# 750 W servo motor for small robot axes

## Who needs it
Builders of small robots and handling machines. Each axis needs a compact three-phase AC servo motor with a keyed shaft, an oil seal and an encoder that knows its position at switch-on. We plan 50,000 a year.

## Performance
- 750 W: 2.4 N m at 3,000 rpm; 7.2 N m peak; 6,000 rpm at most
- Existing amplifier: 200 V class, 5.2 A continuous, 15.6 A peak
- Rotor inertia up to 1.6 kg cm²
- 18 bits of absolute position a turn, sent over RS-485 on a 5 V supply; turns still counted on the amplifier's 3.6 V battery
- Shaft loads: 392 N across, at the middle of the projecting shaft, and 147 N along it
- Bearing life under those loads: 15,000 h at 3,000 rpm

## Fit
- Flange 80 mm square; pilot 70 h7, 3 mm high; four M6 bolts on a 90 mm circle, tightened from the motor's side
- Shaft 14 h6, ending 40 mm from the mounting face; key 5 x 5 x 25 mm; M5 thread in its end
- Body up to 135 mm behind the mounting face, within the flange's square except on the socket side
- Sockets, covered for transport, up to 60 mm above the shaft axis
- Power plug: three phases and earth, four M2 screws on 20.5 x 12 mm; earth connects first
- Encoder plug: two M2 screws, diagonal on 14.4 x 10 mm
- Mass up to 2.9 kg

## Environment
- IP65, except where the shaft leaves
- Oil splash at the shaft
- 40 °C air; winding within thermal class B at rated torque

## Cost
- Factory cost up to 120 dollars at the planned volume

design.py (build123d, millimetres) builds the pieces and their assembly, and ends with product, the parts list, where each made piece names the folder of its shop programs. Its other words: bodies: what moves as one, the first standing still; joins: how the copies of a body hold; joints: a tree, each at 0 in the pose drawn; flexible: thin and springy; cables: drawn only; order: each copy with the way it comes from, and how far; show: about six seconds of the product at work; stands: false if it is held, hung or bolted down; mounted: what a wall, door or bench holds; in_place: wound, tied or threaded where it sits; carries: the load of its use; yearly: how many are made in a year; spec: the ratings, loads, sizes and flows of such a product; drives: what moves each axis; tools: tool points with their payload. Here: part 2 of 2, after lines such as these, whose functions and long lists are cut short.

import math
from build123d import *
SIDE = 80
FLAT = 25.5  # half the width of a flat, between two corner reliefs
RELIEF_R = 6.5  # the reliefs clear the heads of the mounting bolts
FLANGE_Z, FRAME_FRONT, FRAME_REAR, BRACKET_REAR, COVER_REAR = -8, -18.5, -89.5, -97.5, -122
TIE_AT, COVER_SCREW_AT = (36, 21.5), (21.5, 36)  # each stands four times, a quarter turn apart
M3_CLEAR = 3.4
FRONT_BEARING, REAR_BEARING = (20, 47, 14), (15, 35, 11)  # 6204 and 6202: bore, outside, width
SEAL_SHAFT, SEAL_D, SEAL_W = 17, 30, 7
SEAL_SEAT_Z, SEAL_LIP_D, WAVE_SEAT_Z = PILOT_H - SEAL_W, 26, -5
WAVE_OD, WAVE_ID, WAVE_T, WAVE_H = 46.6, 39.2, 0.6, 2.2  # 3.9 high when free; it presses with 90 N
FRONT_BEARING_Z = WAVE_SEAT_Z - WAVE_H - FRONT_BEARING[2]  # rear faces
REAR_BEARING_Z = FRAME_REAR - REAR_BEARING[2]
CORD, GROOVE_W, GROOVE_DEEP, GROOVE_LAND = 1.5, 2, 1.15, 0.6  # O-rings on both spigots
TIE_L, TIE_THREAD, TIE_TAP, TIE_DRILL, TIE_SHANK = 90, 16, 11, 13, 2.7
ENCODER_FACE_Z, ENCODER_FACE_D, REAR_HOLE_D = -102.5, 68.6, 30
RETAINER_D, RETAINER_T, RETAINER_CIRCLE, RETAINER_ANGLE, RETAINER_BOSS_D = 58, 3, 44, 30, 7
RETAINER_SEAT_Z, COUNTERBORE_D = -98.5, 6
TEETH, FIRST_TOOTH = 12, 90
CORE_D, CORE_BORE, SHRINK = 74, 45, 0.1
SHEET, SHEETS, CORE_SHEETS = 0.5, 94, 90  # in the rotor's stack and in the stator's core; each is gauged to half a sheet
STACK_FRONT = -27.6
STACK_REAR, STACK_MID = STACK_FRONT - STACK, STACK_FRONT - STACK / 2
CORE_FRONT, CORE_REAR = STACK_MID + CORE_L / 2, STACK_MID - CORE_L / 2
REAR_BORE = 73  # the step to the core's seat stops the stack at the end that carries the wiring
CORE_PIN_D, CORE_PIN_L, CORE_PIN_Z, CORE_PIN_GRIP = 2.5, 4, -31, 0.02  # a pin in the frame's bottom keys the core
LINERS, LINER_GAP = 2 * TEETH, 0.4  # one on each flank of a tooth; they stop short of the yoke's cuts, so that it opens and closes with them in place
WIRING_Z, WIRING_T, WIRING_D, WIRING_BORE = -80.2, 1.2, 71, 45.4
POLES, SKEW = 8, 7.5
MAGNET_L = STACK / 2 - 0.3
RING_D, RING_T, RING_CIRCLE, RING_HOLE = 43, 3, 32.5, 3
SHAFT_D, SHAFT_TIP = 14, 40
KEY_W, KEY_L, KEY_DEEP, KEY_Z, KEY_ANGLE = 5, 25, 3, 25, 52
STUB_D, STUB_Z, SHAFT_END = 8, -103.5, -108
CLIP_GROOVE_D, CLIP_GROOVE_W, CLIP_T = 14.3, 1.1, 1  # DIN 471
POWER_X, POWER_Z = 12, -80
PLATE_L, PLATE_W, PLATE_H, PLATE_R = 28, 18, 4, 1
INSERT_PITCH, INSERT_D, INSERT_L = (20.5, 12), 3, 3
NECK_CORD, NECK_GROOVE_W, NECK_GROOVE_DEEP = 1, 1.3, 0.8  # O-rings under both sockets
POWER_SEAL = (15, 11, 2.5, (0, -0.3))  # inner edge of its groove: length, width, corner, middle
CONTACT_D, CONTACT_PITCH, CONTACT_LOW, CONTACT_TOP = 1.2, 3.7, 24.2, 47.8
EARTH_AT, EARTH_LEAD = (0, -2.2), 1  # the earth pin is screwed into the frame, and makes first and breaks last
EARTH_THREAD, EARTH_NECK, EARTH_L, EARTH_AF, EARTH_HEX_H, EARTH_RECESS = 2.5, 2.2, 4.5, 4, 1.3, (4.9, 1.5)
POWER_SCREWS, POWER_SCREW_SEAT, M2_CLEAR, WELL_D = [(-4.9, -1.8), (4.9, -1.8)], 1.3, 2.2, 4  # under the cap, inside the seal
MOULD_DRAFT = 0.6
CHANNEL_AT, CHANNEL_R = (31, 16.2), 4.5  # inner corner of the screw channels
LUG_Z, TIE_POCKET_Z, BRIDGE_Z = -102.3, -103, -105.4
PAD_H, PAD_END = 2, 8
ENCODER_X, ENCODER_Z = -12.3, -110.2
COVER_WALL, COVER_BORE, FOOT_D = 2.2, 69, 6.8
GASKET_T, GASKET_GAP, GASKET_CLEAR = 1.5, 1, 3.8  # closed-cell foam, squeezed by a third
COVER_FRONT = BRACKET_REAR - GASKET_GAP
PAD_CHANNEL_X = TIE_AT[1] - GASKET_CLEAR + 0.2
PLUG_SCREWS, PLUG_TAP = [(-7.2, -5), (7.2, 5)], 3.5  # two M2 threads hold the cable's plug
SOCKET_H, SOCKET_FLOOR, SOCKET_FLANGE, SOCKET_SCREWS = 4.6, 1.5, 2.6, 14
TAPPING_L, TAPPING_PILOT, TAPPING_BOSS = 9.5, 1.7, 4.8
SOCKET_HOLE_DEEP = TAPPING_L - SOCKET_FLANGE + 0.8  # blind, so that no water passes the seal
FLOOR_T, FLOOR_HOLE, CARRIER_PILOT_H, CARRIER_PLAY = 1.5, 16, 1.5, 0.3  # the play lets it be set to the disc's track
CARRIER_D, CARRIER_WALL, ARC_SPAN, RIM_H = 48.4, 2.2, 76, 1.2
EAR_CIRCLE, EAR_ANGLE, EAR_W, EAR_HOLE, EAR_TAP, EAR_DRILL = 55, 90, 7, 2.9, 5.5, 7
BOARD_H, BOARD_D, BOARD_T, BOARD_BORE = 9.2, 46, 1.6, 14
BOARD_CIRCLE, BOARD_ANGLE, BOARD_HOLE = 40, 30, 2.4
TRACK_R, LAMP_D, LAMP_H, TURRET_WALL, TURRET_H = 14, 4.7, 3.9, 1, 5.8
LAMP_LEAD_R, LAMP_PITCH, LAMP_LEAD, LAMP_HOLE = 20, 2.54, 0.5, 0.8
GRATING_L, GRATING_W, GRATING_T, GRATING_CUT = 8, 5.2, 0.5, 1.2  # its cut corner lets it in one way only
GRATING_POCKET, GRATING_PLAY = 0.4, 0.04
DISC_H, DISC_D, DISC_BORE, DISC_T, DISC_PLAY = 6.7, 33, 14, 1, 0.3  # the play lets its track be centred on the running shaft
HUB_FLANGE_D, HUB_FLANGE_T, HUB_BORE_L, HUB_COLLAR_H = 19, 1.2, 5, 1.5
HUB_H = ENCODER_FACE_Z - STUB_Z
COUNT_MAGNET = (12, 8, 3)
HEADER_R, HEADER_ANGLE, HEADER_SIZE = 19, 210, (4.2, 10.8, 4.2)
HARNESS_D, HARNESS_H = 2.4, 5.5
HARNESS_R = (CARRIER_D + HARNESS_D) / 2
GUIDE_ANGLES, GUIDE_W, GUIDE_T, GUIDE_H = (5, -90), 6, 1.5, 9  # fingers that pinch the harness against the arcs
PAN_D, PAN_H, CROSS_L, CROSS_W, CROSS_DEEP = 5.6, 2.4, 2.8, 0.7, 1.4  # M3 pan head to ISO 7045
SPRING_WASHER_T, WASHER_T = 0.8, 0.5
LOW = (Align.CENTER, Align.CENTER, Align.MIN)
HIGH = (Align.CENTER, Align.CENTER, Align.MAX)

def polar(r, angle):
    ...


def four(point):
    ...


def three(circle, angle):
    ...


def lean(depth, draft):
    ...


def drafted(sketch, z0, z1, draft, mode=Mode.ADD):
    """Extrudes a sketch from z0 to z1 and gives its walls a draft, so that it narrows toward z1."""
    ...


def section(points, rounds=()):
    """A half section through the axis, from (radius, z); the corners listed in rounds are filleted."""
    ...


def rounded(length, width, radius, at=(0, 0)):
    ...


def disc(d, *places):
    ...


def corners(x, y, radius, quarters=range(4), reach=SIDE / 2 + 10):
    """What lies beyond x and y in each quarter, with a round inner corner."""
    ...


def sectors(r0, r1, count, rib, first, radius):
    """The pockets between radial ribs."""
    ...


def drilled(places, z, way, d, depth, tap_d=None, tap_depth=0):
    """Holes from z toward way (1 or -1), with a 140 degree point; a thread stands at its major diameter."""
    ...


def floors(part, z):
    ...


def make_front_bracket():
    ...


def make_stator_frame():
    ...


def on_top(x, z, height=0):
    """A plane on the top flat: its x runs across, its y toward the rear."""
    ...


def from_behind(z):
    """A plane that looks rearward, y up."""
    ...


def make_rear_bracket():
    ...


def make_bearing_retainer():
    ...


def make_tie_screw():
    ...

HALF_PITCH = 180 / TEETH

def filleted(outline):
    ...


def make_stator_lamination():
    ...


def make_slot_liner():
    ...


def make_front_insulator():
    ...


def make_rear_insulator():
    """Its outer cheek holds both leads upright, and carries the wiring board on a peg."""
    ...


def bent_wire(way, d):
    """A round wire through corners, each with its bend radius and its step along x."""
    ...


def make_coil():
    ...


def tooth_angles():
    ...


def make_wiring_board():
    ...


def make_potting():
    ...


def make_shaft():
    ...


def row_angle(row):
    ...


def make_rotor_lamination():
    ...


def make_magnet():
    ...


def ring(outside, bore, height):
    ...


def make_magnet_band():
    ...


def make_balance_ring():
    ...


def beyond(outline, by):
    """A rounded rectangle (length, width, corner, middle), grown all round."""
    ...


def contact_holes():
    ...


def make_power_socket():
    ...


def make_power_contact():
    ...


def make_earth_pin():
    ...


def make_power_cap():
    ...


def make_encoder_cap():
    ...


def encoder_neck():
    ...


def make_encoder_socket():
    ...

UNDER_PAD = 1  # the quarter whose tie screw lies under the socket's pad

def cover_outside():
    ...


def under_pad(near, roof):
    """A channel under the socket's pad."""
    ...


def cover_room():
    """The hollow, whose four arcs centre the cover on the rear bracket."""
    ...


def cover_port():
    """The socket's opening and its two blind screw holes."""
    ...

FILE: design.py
def make_encoder_cover():
    with BuildPart() as cover:
        add(cover_outside())
        # pockets for the heads of the tie screws
        drafted(corners(*CHANNEL_AT, CHANNEL_R, [k for k in range(4) if k != UNDER_PAD]), COVER_FRONT, TIE_POCKET_Z, 1, Mode.SUBTRACT)
        drafted(under_pad(PAD_CHANNEL_X, SIDE / 2 - 0.2), COVER_FRONT, TIE_POCKET_Z, 1, Mode.SUBTRACT)
        drafted(cover_room(), COVER_FRONT, COVER_REAR + COVER_WALL, MOULD_DRAFT, Mode.SUBTRACT)
        fillet(floors(cover, COVER_REAR + COVER_WALL), 0.7)
        rib = SOCKET_HOLE_DEEP + 1.2 - COVER_WALL / 2  # takes the socket's inner screw
        drafted(rounded(TAPPING_BOSS, rib, 1.5, (ENCODER_X + SOCKET_SCREWS / 2, SIDE / 2 + PAD_H - (COVER_WALL + rib) / 2)), COVER_REAR + COVER_WALL / 2, ENCODER_Z + TAPPING_BOSS / 2, MOULD_DRAFT)
        drafted(disc(FOOT_D, *four(COVER_SCREW_AT)), COVER_FRONT, BRACKET_REAR, 5)  # these feet set the gasket's squeeze
        drilled(four(COVER_SCREW_AT), BRACKET_REAR, -1, M3_CLEAR, BRACKET_REAR - LUG_Z)
        add(cover_port(), mode=Mode.SUBTRACT)
    return cover.part


def make_cover_gasket():
    x, y = (size - GASKET_CLEAR for size in TIE_AT)
    with BuildPart() as gasket:
        with BuildSketch() as flat:
            Rectangle(SIDE - 0.4, SIDE - 0.4)
            add(corners(FLAT - 0.2, FLAT - 0.2, RELIEF_R), mode=Mode.SUBTRACT)
            add(corners(x, y, GASKET_CLEAR), mode=Mode.SUBTRACT)
            add(corners(y, x, GASKET_CLEAR), mode=Mode.SUBTRACT)
            Circle(COVER_BORE / 2, mode=Mode.SUBTRACT)
        extrude(amount=GASKET_T)
    return gasket.part


# ---------------------------------------------------------------- encoder
def grating_outline(play=0):
    """About the middle of the light path; its inner long edge is pushed against the pocket's wall while the glue sets."""
    x, y, cut = GRATING_L / 2 + play / 2, GRATING_W / 2, GRATING_CUT
    return filleted([(-x, -y, 0), (x, -y, 0), (x, y + play - cut, 0), (x - cut, y + play, 0), (-x, y + play, 0)])


def make_encoder_carrier():
    screws, outer = three(BOARD_CIRCLE, BOARD_ANGLE), CARRIER_D / 2
    gap = CARRIER_D * math.sin(math.radians(60 - ARC_SPAN / 2))
    with BuildPart() as carrier:
        with BuildSketch(mode=Mode.PRIVATE) as floor:
            Circle(outer + 0.3)
            with PolarLocations(EAR_CIRCLE / 2 - EAR_W / 2, 3, EAR_ANGLE):
                SlotCenterToCenter(EAR_W, EAR_W)
            fillet([v for v in floor.vertices() if abs(math.hypot(v.X, v.Y) - outer - 0.3) < 0.01 and abs(v.Y) > 1], 1.5)
            with Locations([Rot(0, 0, angle) * Pos(outer + HARNESS_D + GUIDE_T + 0.3, 0) for angle in GUIDE_ANGLES]):
                RectangleRounded(GUIDE_W, GUIDE_W + 0.6, 0.8, align=(Align.MAX, Align.CENTER))
            Circle(FLOOR_HOLE / 2, mode=Mode.SUBTRACT)
            with Locations(*three(EAR_CIRCLE, EAR_ANGLE)):
                Circle(EAR_HOLE / 2, mode=Mode.SUBTRACT)
        drafted(floor.sketch, 0, FLOOR_T, 1)
        drafted(disc(REAR_HOLE_D - CARRIER_PLAY) - disc(REAR_HOLE_D - 2 * FLOOR_T), 0, -CARRIER_PILOT_H, MOULD_DRAFT)  # pilot in the rear bracket
        # three arcs carry the board, and their rims centre it
        drafted(sectors(outer - CARRIER_WALL, outer, 3, gap, EAR_ANGLE, 0.5), FLOOR_T, BOARD_H + RIM_H, MOULD_DRAFT)
        drafted(disc(BOARD_D + 0.18), BOARD_H + RIM_H, BOARD_H, 2, Mode.SUBTRACT)
        drafted(disc(TAPPING_BOSS, *screws), FLOOR_T, BOARD_H, MOULD_DRAFT)
        drafted(disc(TAPPING_PILOT + 0.1, *screws), BOARD_H, BOARD_H + BOARD_T - TAPPING_L - 0.6, MOULD_DRAFT, Mode.SUBTRACT)
        for angle in GUIDE_ANGLES:
            drafted(Rot(0, 0, angle) * rounded(GUIDE_T, GUIDE_W, 0.6, (outer + HARNESS_D + GUIDE_T / 2 - 0.1, 0)), FLOOR_T, GUIDE_H, MOULD_DRAFT)
        with BuildSketch(mode=Mode.PRIVATE) as turret:  # holds the lamp, and is open toward its leads
            with Locations((0, TRACK_R)):
                RectangleRounded(GRATING_L + 2 * TURRET_WALL, GRATING_W + 2 * TURRET_WALL, TURRET_WALL)
                Circle(LAMP_D / 2 + 0.03, mode=Mode.SUBTRACT)
                Rectangle(LAMP_PITCH + 1, GRATING_W, align=(Align.CENTER, Align.MIN), mode=Mode.SUBTRACT)
        drafted(turret.sketch, FLOOR_T, TURRET_H + GRATING_POCKET, MOULD_DRAFT)
        extrude(Pos(0, TRACK_R, TURRET_H) * grating_outline(GRATING_PLAY), amount=GRATING_POCKET, mode=Mode.SUBTRACT)  # sets the grating's lines along the disc's
    return carrier.part


def hub_outline():
    """From the magnet's collar to the foot."""
    seat, flange, collar = (DISC_BORE - DISC_PLAY) / 2, HUB_FLANGE_D / 2, (COUNT_MAGNET[1] - 0.1) / 2
    face, top = DISC_H - HUB_H, DISC_H - HUB_H + DISC_T
    return [(collar, top + HUB_COLLAR_H), (collar, top), (seat, top), (seat, face), (flange, face), (flange, face - HUB_FLANGE_T), (seat, face - HUB_FLANGE_T), (seat, 0)]


def make_encoder_hub():
    top = DISC_H - HUB_H + DISC_T
    with BuildPart() as hub:
        bore = [(STUB_D / 2 + 0.3, 0), (STUB_D / 2, 0.3), (STUB_D / 2, HUB_BORE_L), (M3_CLEAR / 2, HUB_BORE_L), (M3_CLEAR / 2, top), (COUNTERBORE_D / 2, top), (COUNTERBORE_D / 2, top + HUB_COLLAR_H)]
        revolve(section(hub_outline() + bore), Axis.Z)
    return hub.part


def make_code_disc():
    return ring(DISC_D, DISC_BORE, DISC_T)


def make_grating():
    with BuildPart() as grating:
        extrude(grating_outline(), amount=GRATING_T)
    return grating.part


def make_count_magnet():
    with BuildPart() as magnet:
        add(ring(*COUNT_MAGNET))
        fillet(magnet.edges().filter_by(GeomType.CIRCLE), 0.2)
    return magnet.part


def make_encoder_lamp():
    reach, low, top = LAMP_LEAD_R - TRACK_R, 0.7, BOARD_H + BOARD_T + 0.6 - FLOOR_T
    leads = [bent_wire([(Vector(x, 1, low), 0, 0), (Vector(x, reach, low), 1, 0), (Vector(x, reach, top), 0, 0)], LAMP_LEAD) for x in (-LAMP_PITCH / 2, LAMP_PITCH / 2)]
    with BuildPart() as lamp:
        Cylinder(LAMP_D / 2, LAMP_H, align=LOW)
        fillet(lamp.edges().sort_by(Axis.Z)[-1], 2)
        add(leads)
    return lamp.part


def make_encoder_board():
    with BuildPart() as board:
        with BuildSketch():
            Circle(BOARD_D / 2)
            Circle(BOARD_BORE / 2, mode=Mode.SUBTRACT)
            with Locations(*three(BOARD_CIRCLE, BOARD_ANGLE)):
                Circle(BOARD_HOLE / 2, mode=Mode.SUBTRACT)
            with Locations((-LAMP_PITCH / 2, LAMP_LEAD_R), (LAMP_PITCH / 2, LAMP_LEAD_R)):
                Circle(LAMP_HOLE / 2, mode=Mode.SUBTRACT)
        extrude(amount=BOARD_T)
    return board.part


def make_board_header():
    length, width, height = HEADER_SIZE
    with BuildPart() as header:
        Box(length, width, height, align=LOW)
        with Locations((0.7, 0, height / 2)):
            Box(length, width - 3, height - 1.4, mode=Mode.SUBTRACT)
        with Locations((0.7, 1.9, height - 0.7)):
            Box(length, 1, 0.6, mode=Mode.SUBTRACT)  # keyway
    return header.part


def make_harness_plug():
    length, width, height = HEADER_SIZE
    with BuildPart() as plug:
        with Locations((1.2, 0, height / 2)):
            Box(length + 1, width - 3, height - 1.4)
        with Locations((1.2, 1.9, height - 0.7)):
            Box(length + 1, 0.9, 0.5)  # key
    return plug.part


# ---------------------------------------------------------------- standard parts
def bearing_inner(bore, outside, width):
    return ring(bore + 0.32 * (outside - bore), bore, width)


def bearing_outer(bore, outside, width):
    inner, land = bore / 2 + 0.17 * (outside - bore), outside / 2 - 0.14 * (outside - bore)
    with BuildPart() as outer:
        revolve(section([(inner, 0.3), (land, 0.3), (land, 0), (outside / 2, 0), (outside / 2, width), (land, width), (land, width - 0.3), (inner, width - 0.3)]), Axis.Z)
    return outer.part


def make_oil_seal():
    r, h, w = SEAL_SHAFT / 2, (SEAL_D - SEAL_SHAFT) / 2, SEAL_W
    case = [(0.93, 0), (1, 0.1), (1, 0.9), (0.93, 1), (0.76, 1), (0.72, 0.95), (0.72, 0.28)]
    lip = [(0.3, 0.28), (0.25, 0.42), (0.3, 0.56), (0.3, 0.76), (0.36, 0.8), (0.36, 0.88), (0.3, 0.95), (0.23, 0.95), (0, 0.72), (0.205, 0.28), (0.22, 0)]
    with BuildPart() as seal:
        with BuildSketch(Plane.XZ):
            Polygon(*[(r + a * h, b * w) for a, b in case], *[(r + a * w, b * w) for a, b in lip], align=None)
            with Locations((r + 0.34 * w, 0.66 * w)):
                Circle(0.07 * w)  # garter spring
        revolve(axis=Axis.Z)
    return seal.part


def make_wave_washer():
    wave = (WAVE_H - WAVE_T) / 2
    edge = lambda d: Edge.make_spline([(*polar(d / 2, a), wave + polar(wave, 3 * a)[0]) for a in range(0, 360, 10)], periodic=True)
    with BuildPart() as washer:
        extrude(Face.make_surface_from_curves(edge(WAVE_ID), edge(WAVE_OD)), amount=WAVE_T, dir=(0, 0, 1))
    return washer.part


def make_circlip():
    inner, back, lug, hole, wide, gap = CLIP_GROOVE_D / 2, 2.2, 3.6, 1.7, 3.4, 3.3
    across = (gap + wide) / 2
    with BuildPart() as clip:
        with BuildSketch() as flat:
            with Locations((0, 0.2 * back)):
                Circle(inner + 0.8 * back)
            with Locations((-across, -0.6 * inner), (across, -0.6 * inner)):
                Rectangle(wide, inner + lug, align=(Align.CENTER, Align.MAX))
            Circle(inner + lug, mode=Mode.INTERSECT)
            Circle(inner, mode=Mode.SUBTRACT)
            Rectangle(gap, inner + 2 * lug, align=(Align.CENTER, Align.MAX), mode=Mode.SUBTRACT)
            fillet(flat.vertices(), 0.15 * back)
            down = math.sqrt((inner + lug - hole) ** 2 - across**2)
            with Locations((-across, -down), (across, -down)):
                Circle(hole / 2, mode=Mode.SUBTRACT)
        extrude(amount=CLIP_T)
    return clip.part


def make_key():
    with BuildPart() as key:
        with BuildSketch():
            SlotOverall(KEY_L, KEY_W)
        extrude(amount=KEY_W)
        chamfer(key.faces().sort_by(Axis.Z)[0].edges() + key.faces().sort_by(Axis.Z)[-1].edges(), 0.3)
    return key.part


def spigot_ring(bore):
    with BuildPart() as o_ring:
        Torus(bore / 2 - GROOVE_DEEP + CORD / 2, CORD / 2)
    return o_ring.part


def neck_ring(outline):
    length, _, _, (x, y) = outline
    with BuildPart() as o_ring:
        with BuildSketch(Plane.XZ.offset(-y)):
            with Locations((x + (length + NECK_GROOVE_W) / 2, NECK_GROOVE_DEEP - NECK_CORD / 2)):
                Circle(NECK_CORD / 2)
        sweep(path=beyond(outline, NECK_GROOVE_W / 2).wire())
    return o_ring.part


def make_power_seal():
    return neck_ring(POWER_SEAL)


def make_encoder_seal():
    return neck_ring(encoder_neck())


def make_core_pin():
    with BuildPart() as pin:
        Cylinder(CORE_PIN_D / 2, CORE_PIN_L, align=LOW)
        chamfer(pin.edges().filter_by(GeomType.CIRCLE), 0.1 * CORE_PIN_D)
    return pin.part


def pan_screw(d, length, head_d, head_h, point=0):
    with BuildPart() as screw:
        tip = [(0.2, -length), (d / 2, point - length)] if point else [(0.38 * d, -length), (d / 2, 0.12 * d - length)]
        revolve(section([(0, -length), *tip, (d / 2, 0), (head_d / 2, 0), (head_d / 2, head_h), (0, head_h)]), Axis.Z)
        fillet(screw.edges().filter_by(GeomType.CIRCLE).sort_by(Axis.Z)[-1], 0.52 * head_h)
        for plane in (Plane.XZ, Plane.YZ):  # cross recess
            with BuildSketch(plane):
                Polygon((-0.5 * d, head_h), (-0.15 * d, 0.3 * head_h), (0.15 * d, 0.3 * head_h), (0.5 * d, head_h), align=None)
            extrude(amount=0.1 * d, both=True, mode=Mode.SUBTRACT)
    return screw.part


def socket_screw(d, length, head_d, key):
    with BuildPart() as screw:
        revolve(section([(0, -length), (0.38 * d, -length), (d / 2, 0.12 * d - length), (d / 2, 0), (head_d / 2, 0), (head_d / 2, 0.9 * d), (head_d / 2 - d / 12, d), (0, d)]), Axis.Z)
        with BuildSketch(Plane.XY.offset(d)):
            RegularPolygon(key / 2, 6, major_radius=False)
        extrude(amount=-0.55 * d, mode=Mode.SUBTRACT)
    return screw.part


def make_spring_washer():
    with BuildPart() as washer:
        add(ring(6.2, 3.6, SPRING_WASHER_T))
        with Locations(Location((3.1, 0, SPRING_WASHER_T / 2), (30, 0, 0))):
            Box(3.1, 0.26, 4 * SPRING_WASHER_T, mode=Mode.SUBTRACT)
    return washer.part


def make_insert():
    with BuildPart() as insert:
        Cylinder(INSERT_D / 2, INSERT_L, align=HIGH)
        Hole(1)
    return insert.part


# ---------------------------------------------------------------- places
MOTOR = Location(Plane((0, 0, SIDE / 2), x_dir=(0, 1, 0), z_dir=(1, 0, 0)))
ROTOR = MOTOR * Rot(0, 0, KEY_ANGLE)
POWER = MOTOR * Location(on_top(POWER_X, POWER_Z))
SIGNAL = MOTOR * Location(on_top(ENCODER_X, ENCODER_Z, PAD_H - lean(ENCODER_Z - COVER_FRONT, MOULD_DRAFT))) * Rot(-MOULD_DRAFT, 0, 0)
ENCODER = MOTOR * Location(from_behind(ENCODER_FACE_Z))
HEADER = ENCODER * Rot(0, 0, HEADER_ANGLE) * Pos(HEADER_R, 0, BOARD_H + BOARD_T)
SPIGOT_RING_Z = GROOVE_LAND + GROOVE_W / 2


def rearward(places, z):
    """Places of screws and washers that are put in from behind."""
    return [MOTOR * Pos(x, y, z) * Rot(180, 0, 0) for x, y in places]


if __name__ == "__main__":
    stator_lamination, rotor_lamination, coil, liner = make_stator_lamination(), make_rotor_lamination(), make_coil(), make_slot_liner()
    front_insulator, rear_insulator, magnet, balance_ring = make_front_insulator(), make_rear_insulator(), make_magnet(), make_balance_ring()
    contact, insert, spring_washer, washer = make_power_contact(), make_insert(), make_spring_washer(), ring(7, 3.2, WASHER_T)
    tie_screw, cover_screw, retainer_screw, power_screw = make_tie_screw(), pan_screw(3, 12, PAN_D, PAN_H), socket_screw(3, 12, 5.5, 2.5), socket_screw(2, 5, 3.8, 1.5)
    carrier_screw, tapping_screw = pan_screw(2.5, 6, 5, 2.1), pan_screw(2.2, TAPPING_L, 4.2, 1.83, 1.76)
    teeth = [MOTOR * Rot(0, 0, angle) for angle in tooth_angles()]
    assembly = Compound(children=[
        MOTOR * make_front_bracket(),  # Front bracket-1
        MOTOR * make_stator_frame(),  # Stator frame-1
        MOTOR * make_rear_bracket(),  # Rear bracket-1
        MOTOR * make_encoder_cover(),  # Encoder cover-1
        *[teeth[0] * Pos(0, 0, CORE_FRONT - (k + 1) * SHEET) * stator_lamination for k in range(CORE_SHEETS)],  # Stator lamination
        MOTOR * Pos(0, -SIDE / 2, CORE_PIN_Z) * Rot(-90, 0, 0) * make_core_pin(),  # Core pin-1
        *[tooth * Pos(0, 0, STACK_MID) * Rot(180 * flank, 0, 0) * Rot(0, 0, HALF_PITCH) * liner for tooth in teeth for flank in (0, 1)],  # Slot liner
        *[tooth * Pos(0, 0, CORE_FRONT) * front_insulator for tooth in teeth],  # Front insulator
        *[tooth * Pos(0, 0, CORE_REAR) * Rot(180, 0, 0) * rear_insulator for tooth in teeth],  # Rear insulator
        *[tooth * Pos(0, 0, STACK_MID) * coil for tooth in teeth],  # Coil
        MOTOR * Location(from_behind(WIRING_Z)) * make_wiring_board(),  # Wiring board-1
        MOTOR * make_potting(),  # Potting-1
        POWER * make_power_socket(),  # Power socket-1
        *[POWER * Pos(x, y, CONTACT_LOW - SIDE / 2) * contact for x, y in contact_holes()],  # Power contact
        POWER * Pos(*EARTH_AT) * make_earth_pin(),  # Earth pin-1
        *[POWER * Pos(x, y, POWER_SCREW_SEAT) * power_screw for x, y in POWER_SCREWS],  # Power socket screw
        *[POWER * Pos(0, 0, PLATE_H) * place * insert for place in GridLocations(*INSERT_PITCH, 2, 2)],  # Insert
        POWER * make_power_seal(),  # Power socket seal-1
        POWER * Pos(0, 0, PLATE_H) * make_power_cap(),  # Power cap-1
        ROTOR * make_shaft(),  # Shaft-1
        ROTOR * Pos(SHAFT_D / 2 - KEY_DEEP, 0, KEY_Z) * Rot(0, 90, 0) * make_key(),  # Key-1
        *[ROTOR * Pos(0, 0, z) * balance_ring for z in (STACK_FRONT, STACK_REAR - RING_T)],  # Balance ring
        *[ROTOR * Pos(0, 0, STACK_MID) * Rot(180 * row, 0, 0) * Pos(0, 0, k * SHEET) * rotor_lamination for row in (0, 1) for k in range(SHEETS // 2)],  # Rotor lamination
        *[ROTOR * Rot(0, 0, row_angle(row) + 360 / POLES * k) * Pos(0, 0, z) * magnet for row, z in enumerate((STACK_FRONT - MAGNET_L, STACK_REAR)) for k in range(POLES)],  # Magnet
        ROTOR * Pos(0, 0, STACK_REAR) * make_magnet_band(),  # Magnet band-1
        ROTOR * Pos(0, 0, FRONT_BEARING_Z) * bearing_inner(*FRONT_BEARING),  # Front bearing inner ring-1
        MOTOR * Pos(0, 0, FRONT_BEARING_Z) * bearing_outer(*FRONT_BEARING),  # Front bearing outer ring-1
        ROTOR * Pos(0, 0, REAR_BEARING_Z) * bearing_inner(*REAR_BEARING),  # Rear bearing inner ring-1
        MOTOR * Pos(0, 0, REAR_BEARING_Z) * bearing_outer(*REAR_BEARING),  # Rear bearing outer ring-1
        ROTOR * Pos(0, 0, REAR_BEARING_Z - CLIP_T) * make_circlip(),  # Circlip-1
        MOTOR * Pos(0, 0, WAVE_SEAT_Z - WAVE_H) * make_wave_washer(),  # Wave washer-1
        MOTOR * Pos(0, 0, SEAL_SEAT_Z) * make_oil_seal(),  # Oil seal-1
        MOTOR * Pos(0, 0, FRAME_FRONT - SPIGOT_RING_Z) * spigot_ring(CORE_D),  # Front O-ring-1
        MOTOR * Pos(0, 0, FRAME_REAR + SPIGOT_RING_Z) * spigot_ring(REAR_BORE),  # Rear O-ring-1
        MOTOR * Pos(0, 0, FRAME_REAR) * make_bearing_retainer(),  # Bearing retainer-1

        *[place * retainer_screw for place in rearward(three(RETAINER_CIRCLE, RETAINER_ANGLE), RETAINER_SEAT_Z)],  # Retainer screw
        *[place * washer for place in rearward(four(TIE_AT), BRACKET_REAR)],  # Plain washer
        *[place * washer for place in rearward(four(COVER_SCREW_AT), LUG_Z)],  # Plain washer
        *[place * spring_washer for place in rearward(four(TIE_AT), BRACKET_REAR - WASHER_T)],  # Spring washer
        *[place * spring_washer for place in rearward(four(COVER_SCREW_AT), LUG_Z - WASHER_T)],  # Spring washer
        *[place * tie_screw for place in rearward(four(TIE_AT), BRACKET_REAR - WASHER_T - SPRING_WASHER_T)],  # Tie screw
        *[place * cover_screw for place in rearward(four(COVER_SCREW_AT), LUG_Z - WASHER_T - SPRING_WASHER_T)],  # Cover screw
        MOTOR * Pos(0, 0, BRACKET_REAR - GASKET_T) * make_cover_gasket(),  # Cover gasket-1
        ENCODER * make_encoder_carrier(),  # Encoder carrier-1
        *[ENCODER * Pos(x, y, FLOOR_T) * carrier_screw for x, y in three(EAR_CIRCLE, EAR_ANGLE)],  # Carrier screw
        ENCODER * Pos(0, TRACK_R, FLOOR_T) * make_encoder_lamp(),  # Encoder lamp-1
        ENCODER * Pos(0, TRACK_R, TURRET_H) * make_grating(),  # Grating-1
        ENCODER * Pos(0, 0, HUB_H) * make_encoder_hub(),  # Encoder hub-1
        ENCODER * Pos(0, 0, DISC_H) * make_code_disc(),  # Code disc-1
        ENCODER * Pos(0, 0, DISC_H + DISC_T) * make_count_magnet(),  # Count magnet-1
        ENCODER * Pos(0, 0, DISC_H + DISC_T) * socket_screw(3, 10, 5.5, 2.5),  # Hub screw-1
        ENCODER * Pos(0, 0, BOARD_H) * make_encoder_board(),  # Encoder board-1
        *[ENCODER * Pos(x, y, BOARD_H + BOARD_T) * tapping_screw for x, y in three(BOARD_CIRCLE, BOARD_ANGLE)],  # Board screw
        HEADER * make_board_header(),  # Board header-1
        HEADER * make_harness_plug(),  # Harness plug-1
        SIGNAL * make_encoder_socket(),  # Encoder socket-1
        SIGNAL * make_encoder_seal(),  # Encoder socket seal-1
        *[SIGNAL * Pos(side * SOCKET_SCREWS / 2, 0, SOCKET_FLANGE) * tapping_screw for side in (-1, 1)],  # Socket screw
        SIGNAL * make_encoder_cap(),  # Encoder cap-1
    ])


def copies(name, count, first=1):
    return [f"{name}-{k}" for k in range(first, first + count)]


def through(place, points):
    """A cable's way on the stator: (point, direction) pairs in the coordinates of a place."""
    point = lambda p: (place * Pos(*p)).position
    return [["stator", [round(c, 2) for c in point(p)], [round(c, 3) for c in (point(d) - point((0, 0, 0))).normalized()]] for p, d in points]


def clockwise(r, z, angles):
    return [((*polar(r, a), z), (*polar(1, a - 90), 0)) for a in angles]


def put(names, way, travel):
    return {"put": [names] if isinstance(names, str) else names, "from": way, "travel": travel}


def world(place, way):
    return through(place, [((0, 0, 0), way)])[0][2]


FRONT, BEHIND, ABOVE, BELOW = [1, 0, 0], [-1, 0, 0], [0, 0, 1], [0, 0, -1]
STATOR_SHEETS, ROTOR_SHEETS = copies("Stator lamination", CORE_SHEETS), copies("Rotor lamination", SHEETS)
COILS, MAGNETS = copies("Coil", TEETH), copies("Magnet", 2 * POLES)
INSULATION = [*copies("Slot liner", LINERS), *copies("Front insulator", TEETH), *copies("Rear insulator", TEETH)]
PACKS = {"front pack": ROTOR_SHEETS[:SHEETS // 2], "rear pack": ROTOR_SHEETS[SHEETS // 2:]}
PLUG_H = BOARD_H + BOARD_T + HEADER_SIZE[2] / 2
SOCKET_DEPTH = ENCODER_FACE_Z - ENCODER_Z

product = {
    "name": "AC servo motor, 750 W, 80 mm flange",
    "yearly": 50000,
    "pieces": {
        "Front bracket": {"folder": "front_bracket", "material": "aluminium A380", "finish": "cast aluminium", "threads": [{"male": False, "d": 3, "pitch": 0.5, "from": [x, y, FRAME_FRONT], "to": [x, y, FRAME_FRONT + TIE_TAP]} for x, y in four(TIE_AT)]},
        "Stator frame": {"folder": "stator_frame", "material": "aluminium 6063-T6", "finish": "#2e2c33 paint"},
        "Core pin": {"bought": "ISO2338 2.5x4"},
        "Rear bracket": {"folder": "rear_bracket", "material": "aluminium A380", "finish": "#26252b paint"},
        "Encoder cover": {"folder": "encoder_cover", "material": "PBT-GF30 V0", "finish": "#17181b plastic"},
        "Stator lamination": {"folder": "stator_lamination", "material": "electrical steel M400-50A", "finish": "steel"},
        "Slot liner": {"folder": "slot_liner", "material": "PET", "finish": "#efe9d6 plastic"},
        "Front insulator": {"folder": "front_insulator", "material": "PBT-GF30 V0", "finish": "black plastic"},
        "Rear insulator": {"folder": "rear_insulator", "material": "PBT-GF30 V0", "finish": "black plastic"},
        "Coil": {"folder": "coil", "material": "copper", "finish": "copper", "flexible": True},
        "Wiring board": {"folder": "wiring_board", "material": "FR4", "finish": "green plastic"},
        "Potting": {"bought": "mineral-filled epoxy potting resin, class F", "material": "epoxy resin", "finish": "clear", "grams": 75},  # it also fills the gaps between the wires
        "Power socket": {"folder": "power_socket", "material": "PBT-GF30 V0", "finish": "#1d1e24 plastic"},
        "Power contact": {"folder": "power_contact", "material": "brass C260", "finish": "silver"},
        "Earth pin": {"folder": "earth_pin", "material": "brass C260", "finish": "silver", "threads": [{"male": True, "d": EARTH_THREAD, "pitch": 0.45, "from": [0, 0, -0.5], "to": [0, 0, -EARTH_L]}]},
        "Power socket screw": {"bought": "ISO4762 M2x5"},
        "Insert": {"bought": "INSERT M2x3"},
        "Power socket seal": {"bought": "O-ring 15 x 1, NBR", "material": "rubber NBR", "finish": "black rubber", "grams": 0.05},
        "Encoder socket seal": {"bought": "O-ring 9.5 x 1, NBR", "material": "rubber NBR", "finish": "black rubber", "grams": 0.03},
        "Power cap": {"folder": "power_cap", "material": "TPE", "finish": "#0b0c0c plastic"},
        "Encoder cap": {"folder": "encoder_cap", "material": "TPE", "finish": "#0b0c0c plastic"},
        "Shaft": {"folder": "shaft", "material": "steel C45", "finish": "bright steel"},
        "Key": {"bought": "parallel key DIN6885 A 5 x 5 x 25, steel C45", "material": "steel C45", "finish": "bright steel", "grams": 4.7},
        "Balance ring": {"folder": "balance_ring", "material": "brass C260", "finish": "brass"},
        "Rotor lamination": {"folder": "rotor_lamination", "material": "electrical steel M400-50A", "finish": "steel"},
        "Magnet": {"bought": "arc magnet 14.4 x 23.2 x 3, neodymium N48SH", "material": "neodymium magnet", "finish": "nickel", "grams": 6.4},
        "Magnet band": {"bought": "glass-fibre banding tape 0.2 mm with epoxy", "material": "glass fibre", "finish": "clear", "grams": 2.4},
        "Front bearing inner ring": {"bought": "BEARING 6204"},
        "Front bearing outer ring": {"bought": "BEARING 6204"},
        "Rear bearing inner ring": {"bought": "BEARING 6202"},
        "Rear bearing outer ring": {"bought": "BEARING 6202"},
        "Circlip": {"bought": "shaft circlip DIN 471 15 x 1, groove 14.3 x 1.1", "material": "spring steel", "finish": "blackened spring steel", "grams": 0.718},
        "Wave washer": {"bought": "wave spring washer for bearing 6204, 46.6 x 39.2 x 0.6, 90 N", "material": "spring steel", "finish": "bright steel", "grams": 2.349, "flexible": True},
        "Oil seal": {"bought": "rotary shaft seal 17 x 30 x 7, type A, fkm", "material": "rubber FKM", "finish": "black rubber", "grams": 7.4},
        "Front O-ring": {"bought": "ORING 71x1.5"},  # both are drawn as stretched in their grooves, by 1 %
        "Rear O-ring": {"bought": "ORING 70x1.5"},
        "Bearing retainer": {"folder": "bearing_retainer", "material": "steel DC01", "finish": "zinc steel"},
        "Retainer screw": {"bought": "ISO4762 M3x12"},
        "Plain washer": {"bought": "ISO7089 M3"},
        "Spring washer": {"bought": "spring lock washer M3, DIN 127 B, 3.1 x 6.2 x 0.8", "material": "zinc steel", "finish": "zinc steel", "grams": 0.114},
        "Tie screw": {"folder": "tie_screw", "material": "bolt steel 23MnB4", "finish": "zinc steel", "threads": [{"male": True, "d": 3, "pitch": 0.5, "from": [0, 0, TIE_THREAD - TIE_L], "to": [0, 0, -TIE_L]}]},
        "Cover screw": {"bought": "ISO7045 M3x12"},
        "Cover gasket": {"folder": "cover_gasket", "material": "foam", "finish": "black rubber"},
        "Encoder carrier": {"folder": "encoder_carrier", "material": "PPS-GF40", "finish": "#e6d3b8 plastic"},
        "Carrier screw": {"bought": "ISO7045 M2.5x6"},
        "Encoder lamp": {"bought": "infrared LED 850 nm 20 mA with collimating lens, side leads", "material": "epoxy resin", "finish": "#b9bcc2 plastic", "grams": 0.2},
        "Grating": {"bought": "index grating, chrome on glass, 8 x 5.2 x 0.5", "material": "glass", "finish": "clear", "grams": 0.05},
        "Encoder hub": {"folder": "encoder_hub", "material": "aluminium 6061-T6", "finish": "aluminium"},
        "Code disc": {"bought": "absolute code disc, chrome on glass, 33 x 14 x 1, vernier tracks of 1024, 1023 and 992 lines", "material": "glass", "finish": "clear", "grams": 1.8},
        "Count magnet": {"bought": "ring magnet 12 x 8 x 3, magnetised across, neodymium", "material": "neodymium magnet", "finish": "nickel", "grams": 1.41},
        "Hub screw": {"bought": "ISO4762 M3x10"},
        "Encoder board": {"folder": "encoder_board", "material": "FR4", "finish": "green plastic"},
        "Board screw": {"bought": "TAPPING 2.2x9.5"},
        "Board header": {"bought": "board header, 6 ways, 1.25 mm pitch, side entry, 1 A", "material": "PA6", "finish": "#efe6d2 plastic", "grams": 0.3},
        "Harness plug": {"bought": "crimp plug, 6 ways, 1.25 mm pitch, keyed, 1 A", "material": "PA6", "finish": "white plastic", "grams": 0.2},
        "Encoder socket": {"bought": "sealed encoder panel socket, 9 ways, IP65, 1 A", "material": "PBT-GF30", "finish": "black plastic", "grams": 2.5,
                           "threads": [{"male": False, "d": 2, "pitch": 0.4, "from": [x, y, SOCKET_H], "to": [x, y, SOCKET_H - PLUG_TAP]} for x, y in PLUG_SCREWS]},
        "Socket screw": {"bought": "TAPPING 2.2x9.5"},
    },
    "bodies": {
        "stator": ["Front bracket-1"],
        "rotor": ["Shaft-1", "Key-1", *copies("Balance ring", 2), *ROTOR_SHEETS, *MAGNETS, "Magnet band-1", "Front bearing inner ring-1", "Rear bearing inner ring-1", "Circlip-1", "Encoder hub-1", "Code disc-1", "Count magnet-1", "Hub screw-1"],
    },
    "joins": [
        *[[sheet, "Stator frame-1", "press"] for sheet in STATOR_SHEETS],  # shrunk in; the pin clocks the core, and bears the torque if the frame overheats
        ["Core pin-1", "Stator frame-1", "press"],
        *[[a, b, "weld"] for a, b in zip(STATOR_SHEETS, STATOR_SHEETS[1:])],  # laser seams along the outside
        *[[name, "Potting-1", "glue"] for name in [*COILS, *INSULATION, "Stator frame-1", "Wiring board-1", "Power socket-1"]],
        *[[name, "Wiring board-1", "solder"] for name in COILS + copies("Power contact", 3)],
        *[[name, "Power socket-1", "press"] for name in copies("Insert", 4)],  # knurled and melted in; the holes are drawn as they are afterwards
        ["Power cap-1", "Power socket-1", "press"],
        *[[name, "Power socket-1", "glue"] for name in copies("Power contact", 3)],  # sealed with resin
        *[[a, b, "crimp"] for pack in PACKS.values() for a, b in zip(pack, pack[1:])],  # the interlocks
        *[[name, "Shaft-1", "press"] for name in [*ROTOR_SHEETS, *copies("Balance ring", 2), "Key-1", "Front bearing inner ring-1", "Rear bearing inner ring-1"]],
        *[[name, f"Balance ring-{1 + k // POLES}", "glue"] for k, name in enumerate(MAGNETS)],
        *[["Magnet band-1", name, "tie"] for name in MAGNETS],
        ["Circlip-1", "Shaft-1", "snap"],
        ["Oil seal-1", "Front bracket-1", "press"],  # its rubber case is 0.2 over the bore and is drawn as fitted
        ["Encoder lamp-1", "Encoder carrier-1", "glue"],
        ["Grating-1", "Encoder carrier-1", "glue"],
        ["Code disc-1", "Encoder hub-1", "glue"],
        ["Count magnet-1", "Encoder hub-1", "glue"],
        ["Encoder hub-1", "Shaft-1", "glue"],  # retaining compound, so that reversing can't work the screw loose
        # thread-locking compound on the screws that have no spring washer
        ["Hub screw-1", "Shaft-1", "glue"],
        *[[name, "Bearing retainer-1", "glue"] for name in copies("Retainer screw", 3)],
        *[[name, "Rear bracket-1", "glue"] for name in copies("Carrier screw", 3)],
        *[[name, "Stator frame-1", "glue"] for name in copies("Power socket screw", 2)],
        ["Encoder lamp-1", "Encoder board-1", "solder"],
        ["Board header-1", "Encoder board-1", "solder"],
        ["Harness plug-1", "Board header-1", "press"],  # it is held by its own latch
        ["Encoder cap-1", "Encoder socket-1", "press"],
    ],
    "joints": [{"name": "shaft", "type": "hinge", "on": "stator", "moves": "rotor", "at": [0, 0, SIDE / 2], "axis": FRONT}],
    # Warm, the winding gives 2.6 N m at the rated 5.2 A and 7.4 N m at the peak of 15.6 A; its back voltage at 6000 rpm is 185 V.
    # A phase has 0.52 ohm cold; at 2.4 N m the copper loses about 50 W and stays within class B.
    # All twelve coils and sixteen magnets drive; one of each is named
    "drives": [{"joint": "shaft", "by": ["Coil-1", "Magnet-1"], "rated": 2.4, "peak": 7.2, "speed": 36000, "brake": False}],
    "tools": [{"on": "Shaft-1", "at": [SHAFT_TIP / 2, 0, SIDE / 2], "payload_kg": 40}],
    # Rails, all from the amplifier in its cabinet, which also holds the fuses, the overload trip, the stop circuit and the dynamic brake:
    #   U, V, W, 200 V, 5.2 A (15.6 A peak): power contacts 1 to 3, wiring board, four coils in series a phase, star point
    #   earth: the socket's fourth pin, which is screwed straight into the frame's bare metal
    #   5 V, 0.1 A: encoder socket, harness, encoder board; it feeds the sensor chip with its lamp, and one 3.3 V regulator for oscillator and line driver
    #   3.6 V battery, 20 uA: the same harness; it or the 5 V feeds a second regulator for controller and turn sensors
    # The harness also holds the RS-485 pair and the shield; its six wires are drawn as one cable
    "cables": [
        {"d": HARNESS_D, "finish": "grey plastic", "through": [
            *through(SIGNAL, [((0, 0, -PAD_H - COVER_WALL), (0, 0, -1))]),
            *through(ENCODER, clockwise(HARNESS_R + 4, SOCKET_DEPTH, [48]) + clockwise(HARNESS_R, HARNESS_H, [15, -5, -30, -55, -80, -100]) + clockwise(HARNESS_R + 5.5, PLUG_H - 1.5, [-132])),
            *through(HEADER, [((HEADER_SIZE[0] / 2 + 1.7, 0, HEADER_SIZE[2] / 2), (-1, 0, 0))]),
        ]},
    ],
    "order": [
        {"group": "core", "steps": [
            {"put": [STATOR_SHEETS[0]]},
            *[put(sheet, BEHIND, 5) for sheet in STATOR_SHEETS[1:]],
            put(copies("Slot liner", LINERS), BEHIND, 50),
            *[put(name, FRONT, 10) for name in copies("Front insulator", TEETH)],
            *[put(name, BEHIND, 10) for name in copies("Rear insulator", TEETH)],
            *[{"put": [name], "in_place": "wound"} for name in COILS],  # with the yoke opened out at its hinges; it is then closed on a mandrel and welded
            put("Wiring board-1", BEHIND, 10),
        ]},
        {"group": "power socket", "steps": [
            {"put": ["Power socket-1"]},
            put(copies("Insert", 4), ABOVE, 10),
            put(copies("Power contact", 3), BELOW, 15),
            put("Power socket seal-1", BELOW, 20),
        ]},
        {"group": "rear bracket", "steps": [
            {"put": ["Rear bracket-1"]},
            put("Rear O-ring-1", FRONT, 10),
            put(["Rear bearing inner ring-1", "Rear bearing outer ring-1"], FRONT, 20),
            put("Bearing retainer-1", FRONT, 10),
            put(copies("Retainer screw", 3), BEHIND, 25),
        ]},
        *[{"group": name, "steps": [{"put": [pack[0]]}, *[put(sheet, way, 5) for sheet in pack[1:]]]} for (name, pack), way in zip(PACKS.items(), (FRONT, BEHIND))],
        {"group": "rotor", "steps": [
            {"put": ["Shaft-1"]},
            *[put(name, BEHIND, 90) for name in ["Balance ring-1", "@front pack", "@rear pack", "Balance ring-2"]],
            *[put(name, world(ROTOR, (*polar(1, row_angle(k // POLES) + 360 / POLES * k), 0)), 10) for k, name in enumerate(MAGNETS)],
            {"put": ["Magnet band-1"], "in_place": "wound"},
        ]},
        {"group": "front bracket", "steps": [
            {"put": ["Front bracket-1"]},
            put("Front O-ring-1", BEHIND, 10),
            put("Wave washer-1", BEHIND, 25),
        ]},
        {"group": "carrier", "steps": [{"put": ["Encoder carrier-1"]}, put("Encoder lamp-1", BEHIND, 15), put("Grating-1", BEHIND, 15)]},
        {"group": "encoder board", "steps": [{"put": ["Encoder board-1"]}, put("Board header-1", BEHIND, 10)]},
        {"group": "encoder socket", "steps": [{"put": ["Encoder socket-1"]}, put("Encoder socket seal-1", world(SIGNAL, (0, 0, -1)), 10)]},
        {"group": "cover", "steps": [
            {"put": ["Encoder cover-1"]},
            put("@encoder socket", world(SIGNAL, (0, 0, 1)), 10),
            put(copies("Socket screw", 2), world(SIGNAL, (0, 0, 1)), 15),
        ]},
        {"group": "stator", "steps": [
            {"put": ["Stator frame-1"]},
            put("Core pin-1", BELOW, 10),
            put("@core", FRONT, 75),
            put("Earth pin-1", ABOVE, 10),
            put("@power socket", ABOVE, 20),
            put(copies("Power socket screw", 2), ABOVE, 15),
            {"put": ["Potting-1"], "in_place": "poured"},
        ]},
        {"put": ["@rotor"]},
        put("@rear bracket", BEHIND, 30),  # a sleeve through its middle presses on the inner ring
        put("Circlip-1", BEHIND, 10),
        put("@stator", FRONT, 140),
        put(["Front bearing inner ring-1", "Front bearing outer ring-1"], FRONT, 70),
        put("@front bracket", FRONT, 70),
        put(copies("Plain washer", 4), BEHIND, 15),
        put(copies("Spring washer", 4), BEHIND, 15),
        put(copies("Tie screw", 4), BEHIND, 105),
        put("Oil seal-1", FRONT, 50),
        put("@carrier", BEHIND, 15),
        put("Encoder hub-1", BEHIND, 15),
        put("Hub screw-1", BEHIND, 20),
        put("Code disc-1", BEHIND, 15),  # its track is centred under a camera while the shaft turns, and the glue is then cured by light
        put("Count magnet-1", BEHIND, 15),
        put("@encoder board", BEHIND, 10),
        put(copies("Board screw", 3), BEHIND, 15),
        put(copies("Carrier screw", 3), BEHIND, 20),  # tightened once the carrier is set by the signal
        put("Cover gasket-1", BEHIND, 25),
        put("Harness plug-1", world(HEADER, (1, 0, 0)), 30),  # the harness is then pushed into the carrier's guides
        put("@cover", BEHIND, 30),
        put(copies("Plain washer", 4, 5), BEHIND, 25),
        put(copies("Spring washer", 4, 5), BEHIND, 25),
        put(copies("Cover screw", 4), BEHIND, 35),
        put("Key-1", world(ROTOR, (1, 0, 0)), 10),
        put("Power cap-1", ABOVE, 10),
        put("Encoder cap-1", world(SIGNAL, (0, 0, 1)), 10),
    ],
    "show": [
        {"move": {"shaft": 90}, "seconds": 0.7},
        {"move": {"shaft": 180}, "seconds": 0.7},
        {"move": {"shaft": -180}, "seconds": 1.4},
        {"move": {"shaft": 1080}, "seconds": 3.2, "steady": True},
    ],
    "stands": False,
    "mounted": ["Front bracket-1"],
    "carries": [{"on": ["Shaft-1"], "newtons": 392}],
    "spec": {
        "size": [SHAFT_TIP - COVER_REAR, SIDE, None],
        "grams": 2900,
        "volts": 200,
        "watts": 750,
        "ip": 65,
        "mates": [["Front bracket-1", "PCD 90"], ["Shaft-1", "M5"]],
        "loads": [
            {"on": "Shaft-1", "newtons": 392, "way": BELOW, "at": [SHAFT_TIP / 2, 0, SIDE / 2]},
            {"on": "Shaft-1", "newtons": 147, "way": BEHIND, "at": [SHAFT_TIP, 0, SIDE / 2]},
            {"joint": "shaft", "newton_metres": 7.2},
        ],
    },
}
